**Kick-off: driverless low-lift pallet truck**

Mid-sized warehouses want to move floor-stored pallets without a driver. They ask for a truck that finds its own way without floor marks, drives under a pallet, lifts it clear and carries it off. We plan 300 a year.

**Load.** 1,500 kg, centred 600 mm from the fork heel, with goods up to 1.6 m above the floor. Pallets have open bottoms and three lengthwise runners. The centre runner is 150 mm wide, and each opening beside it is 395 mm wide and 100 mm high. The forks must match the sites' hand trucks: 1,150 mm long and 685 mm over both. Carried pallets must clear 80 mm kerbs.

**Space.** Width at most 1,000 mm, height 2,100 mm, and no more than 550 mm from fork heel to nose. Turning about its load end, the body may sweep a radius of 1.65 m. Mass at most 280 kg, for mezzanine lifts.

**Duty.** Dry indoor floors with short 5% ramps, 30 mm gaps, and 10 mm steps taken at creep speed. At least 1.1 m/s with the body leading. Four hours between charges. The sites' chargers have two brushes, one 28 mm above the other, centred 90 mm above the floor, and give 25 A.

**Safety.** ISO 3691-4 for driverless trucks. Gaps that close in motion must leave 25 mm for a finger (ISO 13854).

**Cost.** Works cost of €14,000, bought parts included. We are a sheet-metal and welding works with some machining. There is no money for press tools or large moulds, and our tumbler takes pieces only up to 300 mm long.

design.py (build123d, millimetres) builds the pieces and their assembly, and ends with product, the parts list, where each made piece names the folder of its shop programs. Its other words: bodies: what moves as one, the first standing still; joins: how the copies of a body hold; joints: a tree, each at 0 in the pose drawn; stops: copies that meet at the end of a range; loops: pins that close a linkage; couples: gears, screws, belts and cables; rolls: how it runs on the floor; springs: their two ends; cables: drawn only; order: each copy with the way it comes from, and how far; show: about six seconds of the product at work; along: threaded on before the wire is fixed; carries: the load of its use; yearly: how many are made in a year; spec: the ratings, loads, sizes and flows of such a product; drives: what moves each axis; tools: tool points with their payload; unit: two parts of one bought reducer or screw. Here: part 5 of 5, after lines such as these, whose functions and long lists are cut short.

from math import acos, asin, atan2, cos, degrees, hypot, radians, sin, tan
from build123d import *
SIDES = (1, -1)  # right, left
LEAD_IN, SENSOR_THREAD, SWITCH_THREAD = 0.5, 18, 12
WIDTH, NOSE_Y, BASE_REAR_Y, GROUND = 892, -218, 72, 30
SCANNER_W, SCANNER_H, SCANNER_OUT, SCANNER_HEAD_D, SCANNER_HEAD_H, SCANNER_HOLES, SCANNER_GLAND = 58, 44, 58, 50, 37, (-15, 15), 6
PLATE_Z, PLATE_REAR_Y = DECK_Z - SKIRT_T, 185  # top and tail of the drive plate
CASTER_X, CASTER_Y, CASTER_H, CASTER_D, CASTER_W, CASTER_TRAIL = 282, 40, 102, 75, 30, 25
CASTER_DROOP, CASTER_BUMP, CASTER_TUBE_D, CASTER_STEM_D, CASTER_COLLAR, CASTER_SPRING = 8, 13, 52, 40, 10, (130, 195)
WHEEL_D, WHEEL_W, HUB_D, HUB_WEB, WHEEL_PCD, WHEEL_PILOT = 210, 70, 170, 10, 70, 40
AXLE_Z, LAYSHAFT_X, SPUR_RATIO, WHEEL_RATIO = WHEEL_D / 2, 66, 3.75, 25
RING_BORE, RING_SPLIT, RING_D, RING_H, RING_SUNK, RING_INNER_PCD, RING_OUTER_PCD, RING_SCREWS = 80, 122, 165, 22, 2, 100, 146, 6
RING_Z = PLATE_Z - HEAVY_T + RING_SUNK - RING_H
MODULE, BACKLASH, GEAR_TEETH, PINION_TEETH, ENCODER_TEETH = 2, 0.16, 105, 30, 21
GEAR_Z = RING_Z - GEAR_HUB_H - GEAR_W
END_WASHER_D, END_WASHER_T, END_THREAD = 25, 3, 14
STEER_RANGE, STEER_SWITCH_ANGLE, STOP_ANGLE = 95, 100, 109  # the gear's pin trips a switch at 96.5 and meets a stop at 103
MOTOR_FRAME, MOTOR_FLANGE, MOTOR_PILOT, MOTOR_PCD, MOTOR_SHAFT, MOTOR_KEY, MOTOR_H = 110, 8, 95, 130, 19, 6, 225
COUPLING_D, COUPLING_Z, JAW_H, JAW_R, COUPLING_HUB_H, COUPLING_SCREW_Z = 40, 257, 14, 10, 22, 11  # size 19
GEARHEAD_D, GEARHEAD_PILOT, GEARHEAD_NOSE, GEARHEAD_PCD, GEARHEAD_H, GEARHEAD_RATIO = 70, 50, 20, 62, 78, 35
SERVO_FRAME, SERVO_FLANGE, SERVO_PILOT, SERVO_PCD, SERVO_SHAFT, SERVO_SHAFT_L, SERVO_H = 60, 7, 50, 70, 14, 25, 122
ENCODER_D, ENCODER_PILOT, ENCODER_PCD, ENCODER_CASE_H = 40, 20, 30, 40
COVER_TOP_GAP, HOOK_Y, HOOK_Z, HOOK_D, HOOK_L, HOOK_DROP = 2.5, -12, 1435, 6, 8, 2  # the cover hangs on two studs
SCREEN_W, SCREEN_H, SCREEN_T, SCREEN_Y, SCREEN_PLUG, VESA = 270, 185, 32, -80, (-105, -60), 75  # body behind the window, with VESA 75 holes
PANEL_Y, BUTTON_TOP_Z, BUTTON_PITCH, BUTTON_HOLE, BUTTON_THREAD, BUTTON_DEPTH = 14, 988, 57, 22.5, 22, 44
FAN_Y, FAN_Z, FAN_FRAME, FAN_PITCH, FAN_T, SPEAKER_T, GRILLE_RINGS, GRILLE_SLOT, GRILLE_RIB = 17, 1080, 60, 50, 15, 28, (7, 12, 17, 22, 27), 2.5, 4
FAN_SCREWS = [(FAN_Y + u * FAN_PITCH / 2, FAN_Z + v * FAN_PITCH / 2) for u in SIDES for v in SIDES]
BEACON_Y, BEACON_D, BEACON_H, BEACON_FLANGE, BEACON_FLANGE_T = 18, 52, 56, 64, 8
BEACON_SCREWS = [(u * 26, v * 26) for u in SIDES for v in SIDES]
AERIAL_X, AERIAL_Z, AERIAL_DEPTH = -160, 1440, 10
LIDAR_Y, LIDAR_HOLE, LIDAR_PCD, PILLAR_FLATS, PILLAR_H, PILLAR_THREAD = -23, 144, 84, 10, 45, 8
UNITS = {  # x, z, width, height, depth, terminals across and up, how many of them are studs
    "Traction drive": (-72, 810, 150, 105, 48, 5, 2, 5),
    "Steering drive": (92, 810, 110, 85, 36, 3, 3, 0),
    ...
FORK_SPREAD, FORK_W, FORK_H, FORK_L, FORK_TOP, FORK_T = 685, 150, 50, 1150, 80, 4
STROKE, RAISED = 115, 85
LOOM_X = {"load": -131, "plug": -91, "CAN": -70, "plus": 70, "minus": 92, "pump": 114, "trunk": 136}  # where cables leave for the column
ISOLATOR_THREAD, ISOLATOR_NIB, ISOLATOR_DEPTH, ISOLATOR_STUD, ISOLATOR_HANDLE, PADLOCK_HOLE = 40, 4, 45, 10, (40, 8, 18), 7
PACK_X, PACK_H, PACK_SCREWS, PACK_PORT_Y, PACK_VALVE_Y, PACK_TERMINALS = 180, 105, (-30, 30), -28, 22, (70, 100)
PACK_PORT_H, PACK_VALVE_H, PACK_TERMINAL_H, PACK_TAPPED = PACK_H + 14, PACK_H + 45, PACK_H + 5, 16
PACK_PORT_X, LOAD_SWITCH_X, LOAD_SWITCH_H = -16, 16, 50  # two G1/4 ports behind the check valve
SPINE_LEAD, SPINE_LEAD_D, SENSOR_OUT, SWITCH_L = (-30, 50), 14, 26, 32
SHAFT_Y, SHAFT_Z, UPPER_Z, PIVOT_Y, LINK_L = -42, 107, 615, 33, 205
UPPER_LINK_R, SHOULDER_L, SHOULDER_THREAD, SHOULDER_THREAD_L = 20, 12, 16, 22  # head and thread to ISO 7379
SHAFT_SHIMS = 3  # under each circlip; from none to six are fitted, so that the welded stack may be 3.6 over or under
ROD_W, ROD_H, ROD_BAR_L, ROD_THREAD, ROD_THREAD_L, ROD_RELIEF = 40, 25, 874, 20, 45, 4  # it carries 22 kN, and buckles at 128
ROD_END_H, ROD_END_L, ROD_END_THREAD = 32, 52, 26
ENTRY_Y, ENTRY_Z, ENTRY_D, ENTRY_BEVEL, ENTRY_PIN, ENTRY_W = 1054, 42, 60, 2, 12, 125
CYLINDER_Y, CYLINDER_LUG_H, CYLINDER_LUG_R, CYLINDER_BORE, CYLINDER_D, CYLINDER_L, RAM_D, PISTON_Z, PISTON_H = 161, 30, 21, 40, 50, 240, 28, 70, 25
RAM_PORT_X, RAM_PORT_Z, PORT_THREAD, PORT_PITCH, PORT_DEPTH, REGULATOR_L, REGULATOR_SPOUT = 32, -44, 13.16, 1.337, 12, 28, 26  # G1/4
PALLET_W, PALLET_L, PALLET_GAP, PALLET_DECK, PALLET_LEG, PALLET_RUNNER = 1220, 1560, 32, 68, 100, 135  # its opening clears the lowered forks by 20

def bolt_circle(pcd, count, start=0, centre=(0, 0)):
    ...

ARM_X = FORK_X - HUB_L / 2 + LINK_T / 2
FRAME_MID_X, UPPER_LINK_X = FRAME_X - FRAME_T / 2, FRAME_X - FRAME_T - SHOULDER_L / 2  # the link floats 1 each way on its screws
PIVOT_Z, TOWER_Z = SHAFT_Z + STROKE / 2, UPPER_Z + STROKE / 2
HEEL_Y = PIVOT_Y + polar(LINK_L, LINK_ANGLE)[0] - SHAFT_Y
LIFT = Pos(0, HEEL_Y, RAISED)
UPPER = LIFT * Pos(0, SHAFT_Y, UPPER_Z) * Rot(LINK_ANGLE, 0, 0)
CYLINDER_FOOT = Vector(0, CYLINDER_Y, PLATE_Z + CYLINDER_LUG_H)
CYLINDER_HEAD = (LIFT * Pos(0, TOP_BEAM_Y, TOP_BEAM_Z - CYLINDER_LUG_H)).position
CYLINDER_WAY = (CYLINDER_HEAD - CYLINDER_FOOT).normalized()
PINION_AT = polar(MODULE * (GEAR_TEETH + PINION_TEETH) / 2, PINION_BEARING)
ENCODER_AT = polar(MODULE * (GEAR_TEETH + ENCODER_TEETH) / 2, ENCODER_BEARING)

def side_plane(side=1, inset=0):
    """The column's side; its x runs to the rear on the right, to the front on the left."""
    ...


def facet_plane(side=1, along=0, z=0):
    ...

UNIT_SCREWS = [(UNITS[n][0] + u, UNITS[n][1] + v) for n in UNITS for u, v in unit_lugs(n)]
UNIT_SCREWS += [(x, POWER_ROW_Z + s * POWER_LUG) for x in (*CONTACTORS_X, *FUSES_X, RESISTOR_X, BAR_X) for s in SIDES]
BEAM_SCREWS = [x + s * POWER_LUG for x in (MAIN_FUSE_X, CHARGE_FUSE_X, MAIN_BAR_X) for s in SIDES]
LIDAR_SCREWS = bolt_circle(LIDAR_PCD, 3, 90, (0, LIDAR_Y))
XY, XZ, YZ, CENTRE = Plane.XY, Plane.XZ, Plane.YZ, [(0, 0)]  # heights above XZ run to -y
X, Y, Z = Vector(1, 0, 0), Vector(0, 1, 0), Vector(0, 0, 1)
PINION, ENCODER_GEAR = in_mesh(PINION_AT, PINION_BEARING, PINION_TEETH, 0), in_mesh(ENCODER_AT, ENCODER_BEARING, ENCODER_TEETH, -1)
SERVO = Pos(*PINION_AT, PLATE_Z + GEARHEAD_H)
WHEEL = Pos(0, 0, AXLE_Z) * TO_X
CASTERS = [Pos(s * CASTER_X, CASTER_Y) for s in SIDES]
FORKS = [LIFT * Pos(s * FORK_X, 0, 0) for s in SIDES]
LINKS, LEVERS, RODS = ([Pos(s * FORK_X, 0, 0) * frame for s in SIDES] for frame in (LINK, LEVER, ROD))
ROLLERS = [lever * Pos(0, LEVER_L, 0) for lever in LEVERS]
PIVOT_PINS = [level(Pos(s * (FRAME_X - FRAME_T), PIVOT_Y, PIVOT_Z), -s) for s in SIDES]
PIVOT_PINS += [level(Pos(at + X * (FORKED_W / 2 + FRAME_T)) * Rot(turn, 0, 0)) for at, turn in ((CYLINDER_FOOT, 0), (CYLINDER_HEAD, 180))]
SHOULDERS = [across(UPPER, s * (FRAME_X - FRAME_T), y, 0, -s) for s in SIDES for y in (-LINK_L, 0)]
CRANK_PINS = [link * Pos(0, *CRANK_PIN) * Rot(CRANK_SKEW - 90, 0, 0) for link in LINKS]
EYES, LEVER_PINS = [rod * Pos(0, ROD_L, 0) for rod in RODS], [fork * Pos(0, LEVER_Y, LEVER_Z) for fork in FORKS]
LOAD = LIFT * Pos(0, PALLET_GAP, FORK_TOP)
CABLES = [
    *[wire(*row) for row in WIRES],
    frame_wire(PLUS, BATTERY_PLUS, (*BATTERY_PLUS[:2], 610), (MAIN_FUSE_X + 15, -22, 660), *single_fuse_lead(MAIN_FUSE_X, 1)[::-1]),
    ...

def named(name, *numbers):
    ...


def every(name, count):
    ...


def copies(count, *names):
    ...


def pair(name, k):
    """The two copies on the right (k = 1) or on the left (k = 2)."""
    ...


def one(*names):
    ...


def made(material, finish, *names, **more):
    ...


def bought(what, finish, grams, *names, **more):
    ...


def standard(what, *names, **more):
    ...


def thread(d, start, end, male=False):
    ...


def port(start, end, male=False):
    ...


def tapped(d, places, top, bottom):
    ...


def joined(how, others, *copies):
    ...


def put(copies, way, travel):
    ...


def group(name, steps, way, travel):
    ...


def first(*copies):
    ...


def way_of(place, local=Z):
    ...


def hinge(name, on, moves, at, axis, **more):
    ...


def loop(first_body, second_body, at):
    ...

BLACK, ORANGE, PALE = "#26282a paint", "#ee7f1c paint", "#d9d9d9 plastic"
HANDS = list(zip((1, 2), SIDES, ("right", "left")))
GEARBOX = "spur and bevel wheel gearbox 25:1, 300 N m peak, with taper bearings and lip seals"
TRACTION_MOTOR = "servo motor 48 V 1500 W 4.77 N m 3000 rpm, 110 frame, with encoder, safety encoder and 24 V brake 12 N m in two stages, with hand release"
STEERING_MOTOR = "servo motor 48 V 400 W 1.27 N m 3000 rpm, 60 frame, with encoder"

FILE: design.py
GEARHEAD = "planetary gearbox 35:1, 70 frame, 45 N m, 90 N m peak, with taper output bearings for 3.2 kN"
SLEWING, CASTER = "sealed crossed roller slewing bearing 80 x 165 x 22, drilled to order", "sprung swivel caster 75 x 30, polyurethane, 300 kg, 21 of travel at 30 N/mm"
JAW_COUPLING = "jaw coupling size 19, 17 N m, bore 19 with keyway"
CYLINDER = "single-acting hydraulic cylinder 40/28 x 115, 160 bar"
LIDAR, DRIVE_WHEEL = "navigation lidar 360 deg 24 V 8 W, Ethernet", "drive wheel 210 x 70, polyurethane on iron, 800 kg"
ENCODER = "multiturn absolute safety encoder 24 V, 40 mm, shaft 10 with key and clip groove"
PANEL_THREAD = [thread(BUTTON_THREAD, (0, 0, 0), (0, 0, -14), True)]

PIECES = {
    **made("structural steel S355", BLACK, "Drive plate", "Side frame", "Cross beam", "Cylinder lug", "Caster plate", "Link lug", "Outrigger",
           "Fork nose", "Heel plate", "Side plate", "Top beam", "Upper lug"),
    **made("structural steel S700MC", BLACK, "Fork", "Fork spine"),
    **made("structural steel S355", BLACK, "Cross tube", "Link hub", "Link arm", "Link crank", "Upper link", "Rod eye", "Lever cheek", "Lever web", "Scanner hood"),
    **made("structural steel S355", BLACK, "Push rod", threads=[thread(ROD_THREAD, (0, 0, 0), (0, 0, ROD_THREAD_L - ROD_RELIEF), True)]),
    **made("structural steel S355", "zinc steel", "Rod end", threads=[thread(ROD_THREAD, (0, ROD_END_L, 0), (0, ROD_END_L - ROD_END_THREAD, 0))]),
    **made("mild steel S235", BLACK, "Skirt", "Deck", "Scanner guard", "Bumper plate", "Edge rail", "Front wall", "Shelf", "Column top", "Cap floor"),
    **made("mild steel S235", BLACK, "Column stiffener", "Right post", "Left post", "Cap tab", "Fork conduit"),
    **made("mild steel S235", ORANGE, "Backrest bar"),
    **made("steel DC01", BLACK, "Hatch", "Contact housing", "Column shell", "Cap front", "Cap back", "Cap roof"),
    **made("steel DC01", ORANGE, "Front cover", "Rear cover"),
    **made("galvanised steel DX51D", "zinc steel", "Screen bracket", "Electrical plate"),
    **made("alloy steel 42CrMo4", "blackened steel", "Pivot pin", "Shaft pin", "Crank pin", "Lever pin", "Rod pin", "Roller axle", "Entry pin"),
    **made("alloy steel 42CrMo4", "blackened steel", "Steering gear", "Steering pinion"),
    **made("free-cutting steel 11SMnPb30", "zinc steel", "Bearing spacer", "End washer"),
    **made("acetal (POM)", "white plastic", "Encoder gear", "Entry roller"),
    **made("acetal (POM)", "#3fa535 plastic", "Contact block"),
    **made("brass C260", "nickel", "Contact strip"),
    **made("brass C360", "brass", "Terminal sleeve"),
    **made("acrylic", "white plastic", "Lamp lens"),
    **made("foam", "black rubber", "Screen gasket"),
    **made("FR4", "green", "IO board"),
    **bought("safety edge 26 x 26, two channels, self-adhesive", "black rubber", 650, "Safety edge", material="rubber EPDM"),
    **bought("safety laser scanner 270 deg 24 V 4 W, with a lead and M12 plug", "#1c1d1f plastic", 300, "Safety scanner",
             threads=[thread(4, (0, 0, z), (0, -9, z)) for z in SCANNER_HOLES]),
    **bought(CASTER, "zinc steel", 700, "Caster head"),
    **bought(CASTER, "zinc steel", 350, "Caster stem", "Caster fork"),
    **bought(CASTER, "steel", 130, "Caster spring", material="spring steel"),
    **bought(CASTER, "#b3261e plastic", 280, "Caster wheel"),
    **bought(SLEWING, "steel", 1500, "Slewing bearing outer ring", threads=tapped(8, bolt_circle(RING_OUTER_PCD, RING_SCREWS), RING_H, 1)),
    **bought(SLEWING, "steel", 1050, "Slewing bearing inner ring"),
    **bought(GEARBOX, "#55595e paint", 7000, "Gearbox housing", material="ductile iron",
             threads=tapped(6, bolt_circle(RING_INNER_PCD, RING_SCREWS), GEAR_Z, GEAR_Z - 14)),
    **bought(GEARBOX, "steel", 250, "Gearbox input pinion"),
    **bought(GEARBOX, "steel", 900, "Gearbox layshaft"),
    **bought(GEARBOX, "steel", 2000, "Gearbox output shaft", threads=tapped(10, bolt_circle(WHEEL_PCD, 4, 45), 0, 12)),
    **bought(DRIVE_WHEEL, "steel", 3700, "Wheel hub", material="cast iron"),
    **bought(DRIVE_WHEEL, "#c0281e plastic", 950, "Tyre"),
    **bought(TRACTION_MOTOR, "#1f2123 paint", 5000, "Traction motor"),
    **bought(TRACTION_MOTOR, "steel", 2000, "Traction rotor"),
    **bought(JAW_COUPLING, "aluminium", 70, "Coupling hub", threads=[thread(5, (COUPLING_D / 2, 0, COUPLING_SCREW_Z), (MOTOR_SHAFT / 2 + 2.8, 0, COUPLING_SCREW_Z))]),
    **bought(JAW_COUPLING, "#c0281e plastic", 12, "Coupling spider", material="TPU"),
    **bought(STEERING_MOTOR, "#1f2123 paint", 1000, "Steering motor"),
    **bought(STEERING_MOTOR, "steel", 400, "Steering rotor"),
    **bought(GEARHEAD, "aluminium", 1200, "Gearhead housing", threads=tapped(5, bolt_circle(GEARHEAD_PCD, 4, 45), 0, 11) + tapped(4, bolt_circle(SERVO_PCD, 4, 45),
        GEARHEAD_H, GEARHEAD_H - 12)),
    **bought(GEARHEAD, "steel", 330, "Gearhead output shaft", threads=tapped(5, CENTRE, GEAR_Z - PLATE_Z, GEAR_Z - PLATE_Z + END_THREAD)),
    **bought(GEARHEAD, "steel", 90, "Gearhead sun"),
    **bought(ENCODER, "aluminium", 130, "Steering encoder", threads=tapped(3, bolt_circle(ENCODER_PCD, 3), 0, 7)),
    **bought(ENCODER, "steel", 30, "Encoder shaft"),
    **bought("inductive limit switch M12, 4 mm, 24 V PNP", "nickel", 25, "Limit switch", threads=[thread(SWITCH_THREAD, (0, 0, 0), (0, 0, SWITCH_L - 10), True)]),
    **bought("optical proximity sensor M18, 24 V PNP", "nickel", 45, "Pallet sensor", threads=[thread(SENSOR_THREAD, (0, 0, 0), (0, 0, -FORK_T), True)]),
    **bought(CYLINDER, "#1f2123 paint", 2100, "Cylinder barrel", material="steel"),
    **bought(CYLINDER, "chrome", 1350, "Cylinder ram", material="steel", threads=[port((RAM_PORT_X, 0, RAM_PORT_Z), (RAM_PORT_X - PORT_DEPTH - 2, 0, RAM_PORT_Z))]),
    **bought("pressure-compensated flow regulator G1/4, banjo type, 1.6 l/min lowering, free flow lifting, 250 bar", "zinc steel", 90, "Flow regulator",
             threads=[port((0, 0, 0), (0, 0, -PORT_DEPTH), True)]),
    **bought("hydraulic power pack 48 V 800 W 1.6 l/min 160 bar, with check, relief and 24 V lowering valve", "#8b9096 paint", 5800, "Power pack",
             threads=[*tapped(8, [(0, y) for y in PACK_SCREWS], 0, PACK_TAPPED), port(*[(LOAD_SWITCH_X, PACK_PORT_Y, z) for z in (PACK_H, PACK_H - PORT_DEPTH - 2)])]),
    **bought("hydraulic pressure switch G1/4 with seal, 250 bar, two NC contacts that open at 25 bar, 24 V, M12 plug", "zinc steel", 80, "Load switch",
             threads=[port((0, 0, 0), (0, 0, -PORT_DEPTH), True)]),
    **bought("LiFePO4 battery 48 V 23 Ah with BMS, protection and thermistor, M8 studs and a carrying strap", "#27497a paint", 12500, "Battery"),
    **bought("servo drive 48 V 50 A, 110 A peak, M6 studs, CAN, 24 V logic supply and safe torque off", "#2f3236 paint", 800, "Traction drive"),
    **bought("servo drive 48 V 15 A, 35 A peak, CAN, second encoder input, 24 V logic supply and safe torque off", "#2f3236 paint", 400, "Steering drive"),
    **bought("DC-DC converter 48 V to 24 V 10 A", "aluminium", 480, "Converter"),
    **bought("safety controller 24 V, two channels, with speed, angle and contactor monitoring and 2 A outputs", "#e8c21a plastic", 500, "Safety controller"),
    **bought("Ethernet switch 24 V 3 W, with power over Ethernet", "#2f3236 paint", 160, "Network switch"),
    **bought("SLAM navigation controller 24 V 25 W with Wi-Fi", "#8b9096 paint", 900, "Navigation controller"),
    **bought("fuse holder with fuse 80 A, 58 V", "black plastic", 60, "Main fuse holder"),
    **bought("fuse holder with fuse 63 A, 58 V", "black plastic", 60, "Charge fuse holder"),
    **bought("fuse holder with a common input, fuses 40 A and 10 A, 58 V", "black plastic", 90, "Supply fuse holder"),
    **bought("fuse holder with a common input, fuses 20 A and 30 A, 58 V", "black plastic", 90, "Drive fuse holder"),
    **bought("battery isolator switch 48 V 150 A, lockable, for a panel hole of 40", "#26282a plastic", 150, "Isolator",
             threads=[thread(ISOLATOR_THREAD, (0, 0, 0), (0, 0, -14), True)]),
    **bought("lock nut M40x1.5", "nickel", 28, "Isolator nut", threads=[thread(ISOLATOR_THREAD, (0, 0, 0), (0, 0, 6))]),
    **bought("insulated bus bar 150 A, four studs", "black plastic", 70, "Minus bar"),
    **bought("precharge resistor 22 ohm 50 W, aluminium case", "aluminium", 35, "Precharge resistor"),
    **bought("contactor 48 V 100 A with mirror contact, coil 24 V 4 W", "black plastic", 330, "Contactor"),
    **bought("sensor junction box 24 V, M12", "#e8c21a plastic", 180, "Junction box"),
    **bought("touch screen 10.1 inch 24 V 8 W", "#3a3c3e plastic", 1100, "Touch screen",
             threads=tapped(4, [(u * VESA / 2, v * VESA / 2) for u in SIDES for v in SIDES], -SCREEN_T, 9 - SCREEN_T)),
    **bought("emergency stop button 22 mm, two NC contacts", "#d3161d plastic", 60, "Emergency stop button", threads=PANEL_THREAD),
    **bought("push button 22 mm 24 V, two contacts", "chrome", 45, "Start button", threads=PANEL_THREAD),
    **bought("key switch 22 mm 48 V 10 A", "chrome", 70, "Key switch", threads=PANEL_THREAD),
    **bought("flat push button 22 mm 24 V", "chrome", 35, "Flat button", threads=PANEL_THREAD),
    **bought("Wi-Fi dome aerial", "black plastic", 60, "Aerial", threads=[thread(BUTTON_THREAD, (0, 0, 0), (0, 0, -AERIAL_DEPTH), True)]),
    **bought("capped panel socket for the hand pendant", "#26282a plastic", 45, "Pendant socket", threads=PANEL_THREAD),
    **bought("ring nut M22x1", "nickel", 8, "Ring nut", threads=[thread(BUTTON_THREAD, (0, 0, 0), (0, 0, 5))]),
    **bought("charging socket 48 V 50 A with flap, two auxiliary pins and two NC contacts that the plug opens", "chrome", 110, "Charge socket"),
    **bought("fan 60 x 15, 24 V 2 W", "black plastic", 45, "Fan", threads=tapped(4, [(y - FAN_Y, z - FAN_Z) for y, z in FAN_SCREWS], 0, -FAN_T)),
    **bought("speaker 8 ohm 5 W", "black plastic", 90, "Speaker", threads=tapped(4, [(y - FAN_Y, z - FAN_Z) for y, z in FAN_SCREWS], 0, -8)),
    **bought("LED lamp bar 24 V 3 W, self-adhesive", "white plastic", 25, "Lamp bar"),
    **bought("LED warning beacon 24 V 2 W", "#6a0f0c plastic", 80, "Beacon", threads=tapped(3, BEACON_SCREWS, 0, -BEACON_FLANGE_T)),
    **bought(LIDAR, "#3a3c3e paint", 350, "Lidar base", threads=tapped(5, [(x, y - LIDAR_Y) for x, y in LIDAR_SCREWS], 0, 10)),
    **bought(LIDAR, "#a5141f plastic", 450, "Lidar window"),
    **bought(LIDAR, "#45484a plastic", 60, "Lidar lid"),
    **bought("load roller 78 x 92, polyurethane on a steel core, 700 kg", "#c0281e plastic", 1100, "Load roller", material="steel"),
    **bought("flanged PTFE-lined bush 20 x 23 x 21.5", "bronze", 20, "Outer hub bush"),
    **bought("flanged PTFE-lined bush 20 x 23 x 16.5", "bronze", 16, "Arm bush", "Lever bush"),
    **bought("PTFE-lined bush 20 x 23 x 40", "bronze", 32, "Rod bush"),
    **bought("PTFE-lined bush 20 x 23 x 20", "bronze", 16, "Inner hub bush"),
    **bought("PTFE-lined bush 20 x 23 x 10", "bronze", 8, "Upper bush"),
    **bought("PTFE-lined bush 16 x 18 x 15", "bronze", 6, "Ear bush"),
    **bought("shoulder screw 20 x 12, M16, thread lock", "blackened steel", 130, "Shoulder screw", material="alloy steel 42CrMo4",
             threads=[thread(SHOULDER_THREAD, (0, 0, 0), (0, 0, -SHOULDER_THREAD_L), True)]),
    **bought("spring pin ISO 8752 5 x 40", "blackened steel", 4, "Crank spring pin", "Axle spring pin", material="spring steel"),
    **bought("spring pin ISO 8752 5 x 24", "blackened steel", 2.4, "Eye spring pin", "Lever spring pin", material="spring steel"),
    **bought("shim ring DIN 988 20 x 28 x 1.2", "steel", 3, "Roller shim", "Shaft shim", material="steel"),
    **bought("weld stud ISO 13918 UT 6 x 8", ORANGE, 2, "Hook stud", material="steel"),
    **bought("hexagon spacer M5 x 45, male and female", "zinc steel", 29, "Lidar pillar", material="steel",
             threads=[thread(5, (0, 0, 0), (0, 0, PILLAR_THREAD + 2)), thread(5, (0, 0, PILLAR_H), (0, 0, PILLAR_H + PILLAR_THREAD), True)]),
    **bought("angle sealing lip 15 x 46, self-adhesive", "black rubber", 52, "Dust lip", material="rubber EPDM"),
    **bought("grommet 22 x 4", "black rubber", 1.5, "Hood grommet", material="rubber EPDM"),
    **bought("grommet strip for 6 mm plate", "black rubber", 4, "Post grommet", material="rubber EPDM"),
    **bought("grommet 14 x 6", "black rubber", 1.2, "Spine grommet", material="rubber EPDM"),
    **bought("grommet 30 x 3", "black rubber", 2.5, "Shelf grommet", material="rubber EPDM"),
    **bought("grommet strip for 2 mm sheet", "black rubber", 26, "Grommet strip", material="rubber EPDM"),
    **bought("grommet strip for 2 mm sheet", "black rubber", 11, "Hatch grommet", material="rubber EPDM"),
    **bought("grommet strip for 12 mm plate", "black rubber", 9, "Plate grommet", material="rubber EPDM"),
    **bought("split strain relief grommet 16 x 3, for cables of 5 to 7", "black rubber", 1.5, "Strain relief", material="rubber EPDM"),
    **bought("crimped cable lug 10 mm2, M5", "nickel", 4, "Cable lug", material="copper"),
    **bought("hardened dowel pin ISO 8734 10 x 30", "steel", 18, "Stop pin", material="bearing steel 100Cr6"),
    **bought("circlip DIN 471 20 x 1.2", "blackened steel", 2, "Circlip", material="spring steel", flexible=True),
    **standard("BEARING 6204", "Bearing outer ring", "Bearing inner ring"),
    **standard("DIN6799 8", "Encoder clip"),
    **standard("DIN6799 9", "Entry clip"),
    **standard("ISO4035 M12x1", "Switch nut"),
    **standard("ISO4035 M20x1.5", "Jam nut"),
    **standard("ISO4032 M5", "Terminal nut"),
    **standard("STANDOFF M4x10", "Plate standoff"),
    **standard("STANDOFF M3x10", "Board standoff"),
    **standard("CLINCH M3", "Lens nut"),
    **standard("CLINCH M4", "Housing nut", "Block nut", "Cover nut", "Bracket nut", "Unit nut", "Lid nut", "Socket nut"),
    **standard("CLINCH M5", "Hood nut", "Post nut"),
    **standard("CLINCH M6", "Hatch nut", "Battery nut"),
    # Screws and set screws in metal go in with medium thread lock, except beside the acrylic lenses.
    **standard("ISO7380 M3x8", "Lens screw", "Board screw", finish="zinc steel"),
    **standard("ISO7380 M4x8", "Housing screw", "Cover screw", "Bracket screw", "Rear cover screw", "Lid screw", "Cap screw"),
    **standard("ISO7380 M4x8", "Screen screw", "Plate screw", "Unit screw", "Junction screw", "Socket screw", "Beam screw", "Contactor screw"),
    **standard("ISO7380 M4x10", "Block screw", "Scanner screw", "Grille screw"),
    **standard("ISO7380 M3x10", "Beacon screw"),
    **standard("ISO7380 M5x10", "Hood screw", "Post screw", "Lidar screw"),
    **standard("ISO7380 M5x12", "Column screw"),
    **standard("ISO7380 M6x12", "Hatch screw", finish="zinc steel"),
    **standard("ISO4017 M6x12", "Battery screw", finish="zinc steel"),
    **standard("ISO4762 M3x16", "Encoder screw"),
    **standard("ISO4762 M4x16", "Steering motor screw"),
    **standard("ISO4762 M5x20", "Gearhead screw"),
    **standard("ISO4762 M5x16", "End screw"),
    **standard("ISO4762 M6x12", "Keeper screw"),
    **standard("ISO4762 M6x40", "Inner ring screw"),
    **standard("ISO4762 M8x16", "Motor screw", "Caster screw", "Pack screw"),
    **standard("ISO4762 M8x25", "Outer ring screw"),
    **standard("ISO4762 M10x20", "Wheel bolt"),
    **standard("ISO10642 M5x12", "Bumper screw"),
    **standard("ISO10642 M5x16", "Strip screw", finish="zinc steel"),
    **standard("ISO10642 M5x35", "Terminal screw", finish="zinc steel"),
    **standard("ISO4026 M5x6", "Coupling set screw"),
    **bought("plastic pallet", PALE, 22000, "Pallet", prop=True),
    **bought("carton of goods", PALE, 20000, "Carton", "Upper carton", prop=True),
    **bought("carton of goods", PALE, 6000, "Top carton", prop=True),
}

SET_DOWN = PALLET_LEG - FORK_TOP  # the lift's height at which the pallet meets the floor
BODIES = {
    "base": [],
    "steered unit": one("Slewing bearing inner ring", "Steering gear", "Stop pin", "Gearbox housing") + every("Inner ring screw", RING_SCREWS),
    "drive wheel": one("Gearbox output shaft", "Wheel hub", "Tyre") + every("Wheel bolt", 4),
    "layshaft": one("Gearbox layshaft"),
    "traction rotor": one("Traction rotor", "Coupling hub", "Coupling set screw", "Coupling spider", "Gearbox input pinion"),
    "steering pinion": one("Gearhead output shaft", "Steering pinion", "End washer", "End screw"),
    "steering rotor": one("Steering rotor", "Gearhead sun"),
    "encoder gear": one("Encoder shaft", "Encoder gear", "Encoder clip"),
    "cylinder": one("Cylinder barrel"),
    "ram": one("Cylinder ram", "Flow regulator"),
    "lift frame": one("Heel plate", "Front wall", "Shelf", "Top beam", "Rear cover", "Junction box", "Charge socket", "Battery", "Power pack", "Load switch",
                      "Shelf grommet", "Dust lip", "Main fuse holder", "Charge fuse holder", "Isolator", "Isolator nut")
    + copies(2, "Fork", "Fork nose", "Fork conduit", "Side plate", "Upper lug", "Backrest bar", "Contactor screw", "Spine grommet") + every("Shaft shim", 2 * SHAFT_SHIMS)
    + copies(2, "Shaft pin", "Circlip", "Lever pin", "Entry pin", "Junction screw", "Socket screw", "Pack screw")
    + copies(2, "Rear cover screw", "Lid screw", "Lid nut", "Socket nut", "Battery screw", "Battery nut")
    + copies(4, "Fork spine", "Pallet sensor", "Lever spring pin", "Entry clip") + every("Strain relief", len(LOOM_X)) + every("Beam screw", len(BEAM_SCREWS))
    + named("Cylinder lug", 3, 4) + named("Shoulder screw", 2, 4) + ["Pivot pin-4", "Keeper screw-4", "Contactor-5", "Minus bar-2"],
    "load": one("Pallet", "Top carton") + every("Carton", 6) + every("Upper carton", 2),
    "lower link": one("Cross tube") + every("Link crank", 4)
    + copies(2, "Link hub", "Link arm", "Arm bush", "Outer hub bush", "Inner hub bush", "Crank pin", "Crank spring pin"),
}
JOINTS = [
    hinge("steer", "base", "steered unit", (0, 0, RING_Z), Z, range=[-STEER_RANGE, STEER_RANGE]),
    hinge("wheel", "steered unit", "drive wheel", WHEEL, X),
    hinge("layshaft", "steered unit", "layshaft", (LAYSHAFT_X, 0, WHEEL_D), Z),
    hinge("traction rotor", "steered unit", "traction rotor", (0, 0, GEAR_Z), Z),
    hinge("steering pinion", "base", "steering pinion", (*PINION_AT, PLATE_Z), Z),
    hinge("steering rotor", "base", "steering rotor", SERVO, Z),
    hinge("encoder gear", "base", "encoder gear", (*ENCODER_AT, PLATE_Z), Z),
    hinge("cylinder foot", "base", "cylinder", CYLINDER_FOOT, X),
    {"name": "lift", "type": "slide", "on": "cylinder", "moves": "ram", "at": list(CYLINDER_FOOT + CYLINDER_WAY * CYLINDER_L), "axis": list(CYLINDER_WAY),
     "range": [-RAISED, STROKE - RAISED], "after": {"load": SET_DOWN}},
    hinge("cylinder head", "ram", "lift frame", CYLINDER_HEAD, X),
    hinge("lower link", "base", "lower link", (ARM_X, PIVOT_Y, PIVOT_Z), X),
    {"name": "load", "type": "slide", "on": "lift frame", "moves": "load", "at": list(LOAD.position), "axis": list(Z), "range": [0, SET_DOWN], "lifts_off": True},
]
LOOPS, JOINS = [loop("lower link", "lift frame", LINKS[0])], []
for k, s, hand in HANDS:
    BODIES |= {
        f"{hand} caster stem": named("Caster stem", k),
        f"{hand} caster": named("Caster fork", k),
        f"{hand} caster wheel": named("Caster wheel", k),
        f"{hand} upper link": named("Upper link", k) + pair("Upper bush", k),
        f"{hand} rod": [f"{name}-{k}" for name in ("Push rod", "Rod eye", "Rod end", "Rod bush", "Jam nut", "Rod pin", "Eye spring pin")],
        f"{hand} lever": [f"{name}-{k}" for name in ("Lever web", "Roller axle", "Axle spring pin", "Bearing spacer")]
        + [copy for name in ("Lever cheek", "Lever bush", "Ear bush", "Bearing inner ring", "Roller shim") for copy in pair(name, k)],
        f"{hand} roller": named("Load roller", k) + pair("Bearing outer ring", k),
        f"{hand} entry roller": named("Entry roller", k),
    }
    JOINTS += [
        {"name": f"{hand} caster spring", "type": "slide", "on": "base", "moves": f"{hand} caster stem", "at": [s * CASTER_X, CASTER_Y, CASTER_H], "axis": list(Z),
         "range": [-CASTER_DROOP, CASTER_BUMP]},  # it droops only where the floor falls away
        hinge(f"{hand} caster", f"{hand} caster stem", f"{hand} caster", CASTERS[k - 1] * Pos(0, 0, CASTER_H), Z),
        hinge(f"{hand} caster wheel", f"{hand} caster", f"{hand} caster wheel", CASTERS[k - 1] * Pos(0, CASTER_TRAIL, CASTER_D / 2), X),
        hinge(f"{hand} upper link", "base", f"{hand} upper link", (s * UPPER_LINK_X, PIVOT_Y, TOWER_Z), X),
        hinge(f"{hand} rod", "lower link", f"{hand} rod", RODS[k - 1], X),
        hinge(f"{hand} lever", "lift frame", f"{hand} lever", LEVERS[k - 1], X),
        hinge(f"{hand} roller", f"{hand} lever", f"{hand} roller", ROLLERS[k - 1], X),
        hinge(f"{hand} entry roller", "lift frame", f"{hand} entry roller", FORKS[k - 1] * Pos(0, ENTRY_Y, ENTRY_Z), X),
    ]
    LOOPS += [loop(f"{hand} upper link", "lift frame", Pos(s * UPPER_LINK_X, 0, 0) * UPPER), loop(f"{hand} rod", f"{hand} lever", EYES[k - 1])]
    JOINS += [  # welds are MIG fillets, stitched on thin sheet; the rod's are vee butts, dressed flush
        *joined("weld", one("Drive plate", "Cross beam") + named("Caster plate", k), f"Side frame-{k}"),
        *joined("weld", one("Drive plate"), f"Cylinder lug-{k}"),
        *joined("weld", named("Caster plate", k), f"Link lug-{k}"),
        *joined("weld", one("Skirt"), f"Caster plate-{k}", f"Outrigger-{k}", f"Scanner guard-{k}"),
        *joined("weld", named("Fork", k), *pair("Fork spine", k), f"Fork nose-{k}", "Heel plate-1"),
        *joined("weld", one("Heel plate", "Shelf") + named("Fork nose", k), *pair("Fork spine", k)),
        *joined("solder", named("Fork spine", k + 1), f"Fork conduit-{k}"),
        *joined("weld", one("Heel plate", "Shelf", "Top beam", "Front wall") + named("Fork", k), f"Side plate-{k}"),
        *joined("weld", one("Top beam"), f"Upper lug-{k}", f"Cylinder lug-{k + 2}"),
        *joined("weld", named("Link hub", k), f"Link arm-{k}", *pair("Link crank", k)),
        *joined("weld", one("Cross tube"), f"Link arm-{k}"),
        *joined("weld", named("Push rod", k), f"Rod eye-{k}"),
        *joined("weld", named("Lever web", k), *pair("Lever cheek", k)),
        *joined("weld", one("Rear cover"), f"Backrest bar-{k}"),
        *joined("weld", one("Front cover"), f"Hook stud-{k}"),
        *joined("weld", one("Cap front"), f"Cap tab-{2 * k - 1}"),
        *joined("weld", one("Cap back"), f"Cap tab-{2 * k}"),
        *joined("press", named("Link hub", k), f"Outer hub bush-{k}", f"Inner hub bush-{k}"),
        *joined("press", named("Link arm", k), f"Arm bush-{k}"),
        *joined("press", named("Rod end", k), f"Rod bush-{k}"),
        *joined("press", named("Upper link", k), *pair("Upper bush", k)),
        *[[bush, cheek, "press"] for name in ("Lever bush", "Ear bush") for bush, cheek in zip(pair(name, k), pair("Lever cheek", k))],
        *joined("press", named("Load roller", k), *pair("Bearing outer ring", k)),
        *joined("press", [f"Link crank-{3 * k - 2}", f"Crank pin-{k}"], f"Crank spring pin-{k}"),
        *joined("press", [f"Rod eye-{k}", f"Rod pin-{k}"], f"Eye spring pin-{k}"),
        *joined("press", [f"Lever cheek-{2 * k - 1}", f"Roller axle-{k}"], f"Axle spring pin-{k}"),
        *joined("press", named("Lever pin", k), f"Fork spine-{3 * k - 2}", *pair("Lever spring pin", k)),
        *joined("snap", named("Entry pin", k), *pair("Entry clip", k)),
        *joined("press", one("Drive plate"), f"Stop pin-{k + 1}"),
        *joined("press", named("Side plate", k), f"Shaft pin-{k}"),
        *joined("snap", named("Shaft pin", k), f"Circlip-{k}"),
        *joined("glue", named("Lamp lens", k), f"Lamp bar-{k}"),
    ]
JOINS += [
    *joined("weld", one("Drive plate"), *one("Cross beam", "Skirt")),
    *joined("weld", one("Skirt"), "Deck-1"),
    *joined("weld", one("Bumper plate"), "Edge rail-1"),
    *joined("weld", one("Column shell"), "Column top-1", *every("Column stiffener", 2)),
    *joined("weld", one("Cap roof"), *one("Cap front", "Cap back")),
    *joined("weld", one("Heel plate", "Front wall"), "Shelf-1"),
    *joined("weld", one("Top beam"), "Front wall-1"),
    *joined("snap", one("Encoder shaft"), "Encoder clip-1"),
    *joined("glue", one("Edge rail"), "Safety edge-1"),
    *joined("glue", one("Front wall"), "Dust lip-1"),
    *joined("glue", one("Front cover"), "Screen gasket-1"),
    *joined("press", one("Steering gear"), "Stop pin-1"),
    *joined("press", one("Column shell"), *every("Plate standoff", 6), *every("Cover nut", 6), *every("Lens nut", 6)),
    *joined("press", one("Electrical plate"), *every("Board standoff", 4), *every("Unit nut", len(UNIT_SCREWS))),
    *joined("press", one("Skirt"), *every("Hatch nut", 4), *every("Hood nut", 4)),
    *joined("press", one("Hatch"), *every("Housing nut", 4)),
    *joined("press", one("Contact housing"), *every("Block nut", 4)),
    *joined("press", one("Screen bracket"), *every("Bracket nut", 4)),
    *joined("press", one("Column top"), *every("Post nut", 4)),
    *joined("press", one("Cap floor"), *every("Post nut", 8)[4:]),
    *joined("press", one("Front wall"), *every("Lid nut", 2), *every("Socket nut", 2)),
    *joined("press", one("Shelf"), *every("Battery nut", 2)),
    *joined("rests", one("Pallet"), *every("Carton", 6)),
    *[[f"Upper carton-{k}", f"Carton-{n}", "rests"] for k in (1, 2) for n in (k, k + 2)],
    *joined("rests", every("Upper carton", 2), "Top carton-1"),
]


def pivot_pin_in(k):
    return [put(named("Pivot pin", k), way_of(PIVOT_PINS[k - 1]), 50), put(named("Keeper screw", k), way_of(PIVOT_PINS[k - 1]), 15)]


def shoulder_screws_in(*numbers):
    return [put(named("Shoulder screw", k), way_of(SHOULDERS[k - 1]), 45) for k in numbers]


def from_both_ends(name, k, travel):
    return [put([copy], s * X, travel) for copy, s in zip(pair(name, k), SIDES)]


def link_side(k, s):
    """Hub, cranks and arm of one side, and how they go on the cross tube."""
    return group(f"link {k}", [first(f"Link hub-{k}"), *from_both_ends("Link crank", k, 50), put(named("Link arm", k), -s * X, 25)], s * X, 20)


def linkage_side(k, s):
    """Bushes, rod, lever and roller of one fork, and how they go on the finished lower link."""
    lever, rod = LEVERS[k - 1], RODS[k - 1]
    push_rod = [first(f"Push rod-{k}"), put(named("Rod eye", k), way_of(rod, Y), 20), *[put([f"{name}-{k}"], way_of(rod, -Y), 45) for name in ("Jam nut", "Rod end")]]
    push_rod += [put(named("Rod bush", k), X, 45)]
    roller = [first(f"Load roller-{k}"), put([f"Bearing outer ring-{2 * k - 1}", f"Bearing inner ring-{2 * k - 1}"], X, 20), put(named("Bearing spacer", k), -X, 90)]
    roller += [put([f"Bearing outer ring-{2 * k}", f"Bearing inner ring-{2 * k}"], -X, 20)]
    carriage = [first(f"Lever web-{k}"), *[step for name in ("Lever cheek", "Lever bush", "Ear bush") for step in from_both_ends(name, k, 20)]]
    carriage += [*group(f"roller {k}", roller, way_of(lever, Y), 80), put(pair("Roller shim", k), way_of(lever, Y), 50), put(named("Roller axle", k), X, 135),
                 put(named("Axle spring pin", k), way_of(lever), 45)]
    carriage += [*group(f"rod {k}", push_rod, Z, 50), put(named("Rod pin", k), X, 135), put(named("Eye spring pin", k), way_of(rod), 30)]
    return [
        put(named("Outer hub bush", k), s * X, 25), put([f"Inner hub bush-{k}", f"Arm bush-{k}"], -s * X, 25),
        *group(f"lever {k}", carriage, way_of(rod, Y), 60), put(named("Crank pin", k), s * X, 70), put(named("Crank spring pin", k), way_of(CRANK_PINS[k - 1], -Z), 45),
    ]


def fork_pins(k, s):
    shims = [put(named("Shaft shim", k * SHAFT_SHIMS - n), -s * X, 12) for n in range(SHAFT_SHIMS)]
    return [
        put(named("Shaft pin", k), s * X, 170), *shims, put(named("Circlip", k), -s * X, 8), put(named("Lever pin", k), s * X, 155), put(pair("Lever spring pin", k), -Z, 30),
        put(named("Pallet sensor", k), -Y, 10), put(named("Entry roller", k), -Z, 70), put(named("Entry pin", k), s * X, 155), put(pair("Entry clip", k), -Z, 25),
    ]


def both_hands(name, way, travel, start=0):
    return [put(named(name, k + start), s * way, travel) for k, s, _ in HANDS]


def from_sides(name, count, way=1, travel=15):
    """Copies on the column's two sides, the right-hand ones first."""
    return [put(every(name, count * k)[-count:], side_plane(s).z_dir * way, travel) for k, s, _ in HANDS]


BASE_FRAME = [
    first("Drive plate-1"), put(one("Cross beam"), -Z, 20), put(named("Cylinder lug", 1, 2), Z, 20), *both_hands("Side frame", X, 20), *both_hands("Caster plate", X, 20),
    put(every("Link lug", 2), Z, 20),
    *group("skirt", [first("Skirt-1"), put(every("Hatch nut", 4), Y, 5), *[put(pair("Hood nut", k), -facet_plane(s).z_dir, 5) for k, s, _ in HANDS]], -Y, 230),
    put(every("Outrigger", 2), -Z, 20), put(one("Deck"), Z, 420), put(every("Scanner guard", 2), Z, 20),
    put(named("Stop pin", 2, 3), Z, 35), put(every("Plate grommet", 2), Z, 20),
]
STEERED_UNIT = [
    first(*one("Gearbox housing", "Gearbox input pinion", "Gearbox layshaft", "Gearbox output shaft")), put(one("Wheel hub", "Tyre"), -X, 60),
    put(every("Wheel bolt", 4), -X, 30),
    put(one("Steering gear"), Z, 40), put(one("Stop pin"), Z, 20), put(one("Slewing bearing inner ring", "Slewing bearing outer ring"), Z, 25),
    put(every("Inner ring screw", RING_SCREWS), Z, 55),
]

STEERING_DRIVE = [
    *[put(pair(name, k), way, 25) for k, way in ((1, Z), (2, -X)) for name in ("Limit switch", "Switch nut")],
    put(one("Gearhead housing", "Gearhead output shaft", "Gearhead sun"), Z, 60), put(every("Gearhead screw", 4), -Z, 25), put(one("Steering pinion"), -Z, 40),
    put(one("End washer"), -Z, 10), put(one("End screw"), -Z, 20),
    put(one("Steering motor", "Steering rotor"), Z, 30), put(every("Steering motor screw", 4), Z, 20),
    put(one("Steering encoder", "Encoder shaft"), Z, 55), put(every("Encoder screw", 3), -Z, 20), put(one("Encoder gear"), -Z, 30),
    put(one("Encoder clip"), way_of(ENCODER_GEAR, -Y), 20),
]
MOTOR_UNIT = [first(*one("Traction motor", "Traction rotor")), put(one("Coupling hub"), -Z, 30), put(one("Coupling set screw"), X, 12), put(one("Coupling spider"), -Z, 20)]
DRIVE = [
    *group("steered unit", STEERED_UNIT, -Z, 300), put(every("Outer ring screw", RING_SCREWS), Z, 30), *group("traction motor", MOTOR_UNIT, Z, 60),
    {"put": every("Motor screw", 4), "path": [[0, 0, 260], [0, -200, 0]]},
    *[put([f"Caster {part}-{k}" for part in ("head", "spring", "stem", "fork", "wheel")], -Z, 180) for k in (1, 2)], put(every("Caster screw", 8), -Z, 15),
]
LIFT_GEAR = [
    put(one("Cylinder barrel", "Cylinder ram"), Y, 80), *pivot_pin_in(3),
    *[step for k in (1, 2) for step in group(f"upper link {k}", [first(f"Upper link-{k}"), put(pair("Upper bush", k), X, 15)], way_of(UPPER, Y), 130)],
    *shoulder_screws_in(1, 3),
]
COLUMN = [
    first("Column shell-1"), put(every("Plate standoff", 6), Y, 15), *from_sides("Cover nut", 3, -1), *from_sides("Lens nut", 3, -1),
    put(every("Column stiffener", 2), -Z, 300),
    *group("column top", [first("Column top-1"), put(every("Post nut", 4), -Z, 5)], Z, 20), put(one("Grommet strip"), Y, 15), put(one("Beacon"), -Z, 70),
    put(every("Beacon screw", 4), Z, 12),
    put(one("Right post", "Left post"), Z, 20), put(every("Post screw", 4), Z, 15), put(one("Post grommet"), Z, 15),
    *from_sides("Lamp lens", 1), *from_sides("Lens screw", 3), *from_sides("Lamp bar", 1, -1),
    put(one("Fan"), -side_plane(1).z_dir, 20), put(one("Speaker"), -side_plane(-1).z_dir, 20), *from_sides("Grille screw", 4),
    put(one("Emergency stop button", "Start button", "Key switch") + every("Flat button", 2), side_plane(1).z_dir, 50),
    put(every("Ring nut", 5), -side_plane(1).z_dir, 50),
    put(named("Emergency stop button", 2) + one("Pendant socket"), side_plane(-1).z_dir, 50), put(named("Ring nut", 6, 8), -side_plane(-1).z_dir, 50),
    put(one("Aerial"), Y, 50), put(named("Ring nut", 7), -Y, 50),
    *group("screen", [first("Screen bracket-1"), put(every("Bracket nut", 4), -Y, 5), put(one("Touch screen"), -Y, 20), put(every("Screen screw", 4), Y, 12)], -Y, 180),
    put(every("Bracket screw", 4), Y, 12),
]
ELECTRICS = [
    first("Electrical plate-1"), put(every("Board standoff", 4) + every("Unit nut", len(UNIT_SCREWS)), Y, 15),
    put(one(*UNITS, "Supply fuse holder", "Drive fuse holder", "Precharge resistor", "Minus bar") + every("Contactor", 4), -Y, 20),
    put(every("Unit screw", len(UNIT_SCREWS)), -Y, 12),
    put(one("IO board"), -Y, 20), put(every("Board screw", 4), -Y, 12),
]
CAP = [
    first("Cap floor-1"), put(every("Post nut", 8)[4:], Z, 5),
    *group("lidar", [first(*one("Lidar base", "Lidar window", "Lidar lid")), put(every("Lidar pillar", 3), -Z, 12)], Z, 20), put(every("Lidar screw", 3), -Z, 15),
]
CAP_HOOD = [first("Cap roof-1"), put(one("Cap front"), -Y, 20), put(one("Cap back"), Y, 20), put(every("Cap tab", 4), -Z, 20)]
LOWER_LINK = {"group": "lower link", "steps": [first("Cross tube-1"), *link_side(1, 1), *link_side(2, -1)]}  # welded whole, then reamed in line and coated
LIFT_FRAME = [
    first("Heel plate-1"), put(every("Fork", 2), -Z, 60), put(every("Fork spine", 4), -Y, 1100), put(every("Fork conduit", 2), Y, 1100),
    put(every("Fork nose", 2), Y, 70), *both_hands("Side plate", X, 20), put(one("Shelf"), Z, 20),
    put(one("Top beam"), Z, 200), put(named("Cylinder lug", 3, 4), -Z, 20), put(every("Upper lug", 2), Y, 40),
    *group("front wall", [first("Front wall-1"), put(every("Lid nut", 2), -Z, 5), put(every("Socket nut", 2), Y, 5)], -Y, 40),
    put(every("Strain relief", len(LOOM_X)), Y, 10), put(one("Dust lip"), -Y, 15),
    put(one("Main fuse holder", "Charge fuse holder") + named("Minus bar", 2), Y, 20), put(every("Beam screw", len(BEAM_SCREWS)), Y, 12),
    put(named("Contactor", 5), -Z, 20), put(every("Contactor screw", 2), -Z, 12),
    *both_hands("Spine grommet", -X, 15), put(one("Shelf grommet"), Z, 15), put(every("Battery nut", 2), -Z, 5),
    put(named("Pallet sensor", 3, 4), -Y, 12), put(one("Junction box"), -Y, 20), put(every("Junction screw", 2), -Y, 12),
    put(one("Charge socket", "Isolator"), -Y, 60), put(every("Socket screw", 2), -Y, 12), put(one("Isolator nut"), Y, 60),
    put(one("Power pack"), Y, 150), put(every("Pack screw", 2), -Z, 16), put(one("Load switch"), Z, 15),
    *group("linkage", [LOWER_LINK, first("@lower link"), *linkage_side(1, 1), *linkage_side(2, -1)], -Z, 150), *fork_pins(1, 1), *fork_pins(2, -1),
]
CONTACTS = [
    first("Contact housing-1"), put(every("Block nut", 4), Y, 5), put(one("Contact block"), -Y, 20), put(every("Block screw", 4), -Y, 25),
    put(every("Contact strip", 2), -Y, 15),
    put(every("Strip screw", 4) + every("Terminal screw", 2), -Y, 40), *[put(every(name, 2), Y, 35) for name in ("Terminal sleeve", "Cable lug", "Terminal nut")],
]
ORDER = [
    *BASE_FRAME, *STEERING_DRIVE, *group("column", COLUMN, Z, 420), put(every("Column screw", 6), Y, 15), *LIFT_GEAR,
    *group("lift frame", LIFT_FRAME, Y, 300), *pivot_pin_in(1), *pivot_pin_in(2), *shoulder_screws_in(2, 4), *pivot_pin_in(4), put(one("Flow regulator"), X, 15),
    *DRIVE, *group("electrics", ELECTRICS, -Y, 180), put(every("Plate screw", 6), -Y, 12),
    *group("bumper", [first("Bumper plate-1"), put(one("Edge rail"), -Z, 30), put(one("Safety edge"), Z, 30)], -Y, 300),
    *[{"put": every("Bumper screw", 3 * k)[-3:], "path": [[0, 0, 30], [s * 150, -150, 0]]} for k, s, _ in HANDS],
    *group("hatch", [first("Hatch-1"), put(every("Housing nut", 4) + one("Hatch grommet"), Y, 10)], -Y, 20), put(every("Hatch screw", 4), -Y, 15),
    *group("contacts", CONTACTS, -Y, 30), put(every("Housing screw", 4), -Y, 12),
    *[step for k, s, _ in HANDS for step in (
        put(named("Hood grommet", k), facet_plane(s).z_dir, 10),
        *group(f"scanner {k}", [first(f"Scanner hood-{k}"), put(named("Safety scanner", k), facet_plane(s).z_dir, 90), put(pair("Scanner screw", k), Z, 12)],
               facet_plane(s).z_dir, 40),
        put(pair("Hood screw", k), facet_plane(s).z_dir, 15))],
    *group("cap", CAP, Z, 30), put(named("Post screw", 5, 6, 7, 8), -Z, 15), put(named("Post grommet", 2), -Z, 15),
    *group("cap hood", CAP_HOOD, Z, 180), put(every("Cap screw", 4), -Z, 12),
    {"group": "front cover", "steps": [first("Front cover-1"), *from_sides("Hook stud", 1, -1), put(one("Screen gasket"), Y, 20)]},
    {"put": ["@front cover"], "path": [[0, 0, HOOK_DROP], [0, -200, 0]]},
    *from_sides("Cover screw", 3),
    put(one("Battery"), Y, 160), put(every("Battery screw", 2), Z, 15),
    *group("rear cover", [first("Rear cover-1"), put(every("Backrest bar", 2), -Y, 20)], Y, 170), put(every("Rear cover screw", 2), Y, 12), put(every("Lid screw", 2), Z, 12),
    put(one("Pallet"), Y, 1200), put(every("Carton", 6), Z, 20), put(every("Upper carton", 2), Z, 20), put(one("Top carton"), Z, 20),
]

product = {
    "name": "Autonomous forklift pallet truck",
    "yearly": 300,
    "pieces": PIECES,
    "bodies": BODIES,
    "joins": JOINS,
    "joints": JOINTS,
    "loops": LOOPS,
    "stops": [{"joint": "lift", "at": at, "between": one("Cylinder ram", "Cylinder barrel")} for at in (-RAISED, STROKE - RAISED)]
    + [{"joint": f"{hand} caster spring", "at": at, "between": [f"Caster {part}-{k}", f"Caster head-{k}"]} for k, _, hand in HANDS
       for at, part in ((-CASTER_DROOP, "stem"), (CASTER_BUMP, "fork"))],
    "springs": [{"copy": f"Caster spring-{k}", "from": [f"{hand} caster stem", [s * CASTER_X, CASTER_Y, CASTER_SPRING[0]]],
                 "to": ["base", [s * CASTER_X, CASTER_Y, CASTER_SPRING[1]]]} for k, s, hand in HANDS],
    "couples": [
        {"follows": "steering pinion", "drive": "steer", "ratio": -GEAR_TEETH / PINION_TEETH, "between": one("Steering pinion", "Steering gear")},
        {"follows": "steering rotor", "drive": "steering pinion", "ratio": GEARHEAD_RATIO, "between": one("Gearhead sun", "Gearhead output shaft"), "unit": True},
        {"follows": "encoder gear", "drive": "steer", "ratio": -GEAR_TEETH / ENCODER_TEETH, "between": one("Encoder gear", "Steering gear")},
        {"follows": "layshaft", "drive": "wheel", "ratio": -WHEEL_RATIO / SPUR_RATIO, "between": one("Gearbox layshaft", "Gearbox output shaft"), "unit": True},
        {"follows": "traction rotor", "drive": "layshaft", "ratio": -SPUR_RATIO, "between": one("Gearbox input pinion", "Gearbox layshaft"), "unit": True},
    ],
    "drives": [
        {"joint": "wheel", "by": one("Traction motor", "Traction rotor"), "rated": 110, "peak": 270, "speed": 710, "brake": True, "with": "steer"},
        {"joint": "steer", "by": one("Steering motor", "Steering rotor"), "rated": 140, "peak": 300, "speed": 147},
        # The lift has no brake: the pack's check valve and shut lowering valve hold the load
        {"joint": "lift", "by": one("Cylinder barrel", "Cylinder ram"), "rated": 20000, "peak": 20000, "speed": 20, "brake": True},
    ],
    "rolls": {"along": list(-Y), "driven_by": "wheel", "wheels": [["wheel", "Tyre-1"],
        *[[f"{hand} {joint}", f"{name}-{k}"] for k, _, hand in HANDS for joint, name in (("roller", "Load roller"), ("caster wheel", "Caster wheel"))]]},
    "tools": [{"on": "Fork-1", "at": list((LIFT * Pos(0, 600, FORK_TOP)).position), "payload_kg": 1500}],
    "carries": [{"on": every("Fork", 2), "newtons": 14715}],
    # Rails
    #   48 V: battery, 23 Ah -> fuse 80 A -> isolator -> contactors 1 and 2 in series -> traction drive (37 A, 95 A for seconds); 10 mm2.
    #     The isolator is on the box's front, left of the column, in reach with a load aboard. Every other rail lies behind it.
    #     Contactor 1 closes first and charges both drives through the resistor across contactor 2 (2.3 A); contactor 2 follows after 0.5 s.
    #   48 V steering: behind contactor 2 -> fuse 20 A -> steering drive (10 A, 30 A peak); 2.5 mm2.
    #   48 V pump: behind contactor 2 -> fuse 30 A -> contactor 3 -> power pack (22 A); 10 mm2.
    #   48 V charge: strips -> contactor 4 -> fuse 40 A -> ahead of contactor 1 (25 A); the strips are dead until the truck has docked.
    #     Hand socket (50 A) -> contactor 5 -> fuse 63 A -> behind the isolator; 10 mm2. The charger's 24 V, on the auxiliary pins, feeds that contactor's coil (grey),
    #     so the socket is dead without a plug. All returns meet on the two minus bars.
    #   24 V: ahead of contactor 1 -> fuse 10 A -> key switch -> converter (10 A) -> safety controller with brake and coils (2.2 A), navigation controller (1.6 A),
    #     IO board (1.6 A), network switch (0.5 A), and the logic of both drives (0.8 A), which keep their encoders and CAN through every stop.
    # Traction motor: traction drive, three orange cores; its encoder: green cable; its brake and its safety encoder: yellow cables to the safety controller.
    # Steering motor: steering drive, orange cable; its encoder and the absolute steering encoder: green cables to the same drive.
    # Safety controller: both stop buttons, both scanners, the safety edge, the safety encoders of wheel and steering, the tip sensors (branched at the
    #   IO board's plug), the mirror contacts of contactors 1 and 2 (in their coils' cables), the load switch, the charge socket's plug contacts,
    #   and the start button's second contact as reset.
    #   It switches the scanners' fields with speed and steering angle, and holds the truck to 0.3 m/s forks first. Where it mutes the fields, to dock,
    #   it holds 0.1 m/s: the laden truck then runs on 9 mm, with 60 ms to react, and the edge is 26 deep.
    #   It stops the truck if the steering angle differs from the steering motor's own count, which the navigation controller sends it.
    #   A scanner, a tip sensor or overspeed: the drives ramp down under its watch, then it takes their torque off and drops the brake; the contactors stay shut.
    #   A stop button or the edge: torque off, contactors 1 and 2 open, and both stages of the brake fall at once (12 N m: laden 1.6 m/s2, 0.52 m from 1.3 m/s).
    #   Only for a stop button above 0.3 m/s, while the load switch is shut (under 200 kg), does the second stage follow 0.5 s later: the first (4 N m)
    #   gives the empty truck 0.4 g, and it would pitch at 0.5 g. A broken lead reads as laden.
    #   A plug in the charge socket: torque off and brake on, until it is drawn and the start button pressed.
    #   Its contact on the IO board's release plug (yellow) cuts the lowering valve and the coil of contactor 3.
    #   A dead truck is pushed with the brake's hand release, behind the front cover.
    # IO board, grey cables: inputs from four limit switches and three buttons; outputs to contactors 3 and 4, both lamps, beacon and fan.
    #   Its green trunk to the junction box: four pallet sensors and the lowering valve.
    #   Supply, CAN, release, trunk and each contactor have a plug that fits nowhere else. Like plugs (limit switches; buttons; lamps and fan) have one pin-out.
    #   The limit switches are inductive, set 1.5 from the steering gear's pin, and 2 from the right link's arm in the middle of its side play.
    # Navigation controller: screen (green), aerial, speaker, pendant socket; CAN (blue) to the IO board and to traction drive -> steering drive -> battery;
    #   Ethernet (blue) by the switch to safety controller and lidar, which it also feeds.
    "cables": CABLES,
    "order": ORDER,
    "show": [
        {"move": {"lift": SET_DOWN - RAISED}, "seconds": 0.7},
        {"move": {"lift": -RAISED, "load": SET_DOWN}, "seconds": 0.3},
        {"move": {"lift": SET_DOWN - RAISED, "load": 0}, "seconds": 0.3},
        {"move": {"lift": STROKE - RAISED}, "seconds": 1},
        {"move": {"wheel": 400}, "seconds": 1.2},
        {"move": {"steer": 90}, "seconds": 0.6},
        {"move": {"steer": -60}, "seconds": 0.8},
        {"move": {"steer": 0}, "seconds": 0.4},
        {"move": {"wheel": 0}, "seconds": 1.2},
        {"move": {"lift": 0}, "seconds": 0.5},
    ],
    "spec": {"size": [FORK_L + HEEL_Y - NOSE_Y, WIDTH, 1870], "grams": 240000, "volts": 48, "watts": 250, "run_hours": 4, "mates": [["Screen bracket-1", "VESA 75"]]},
}
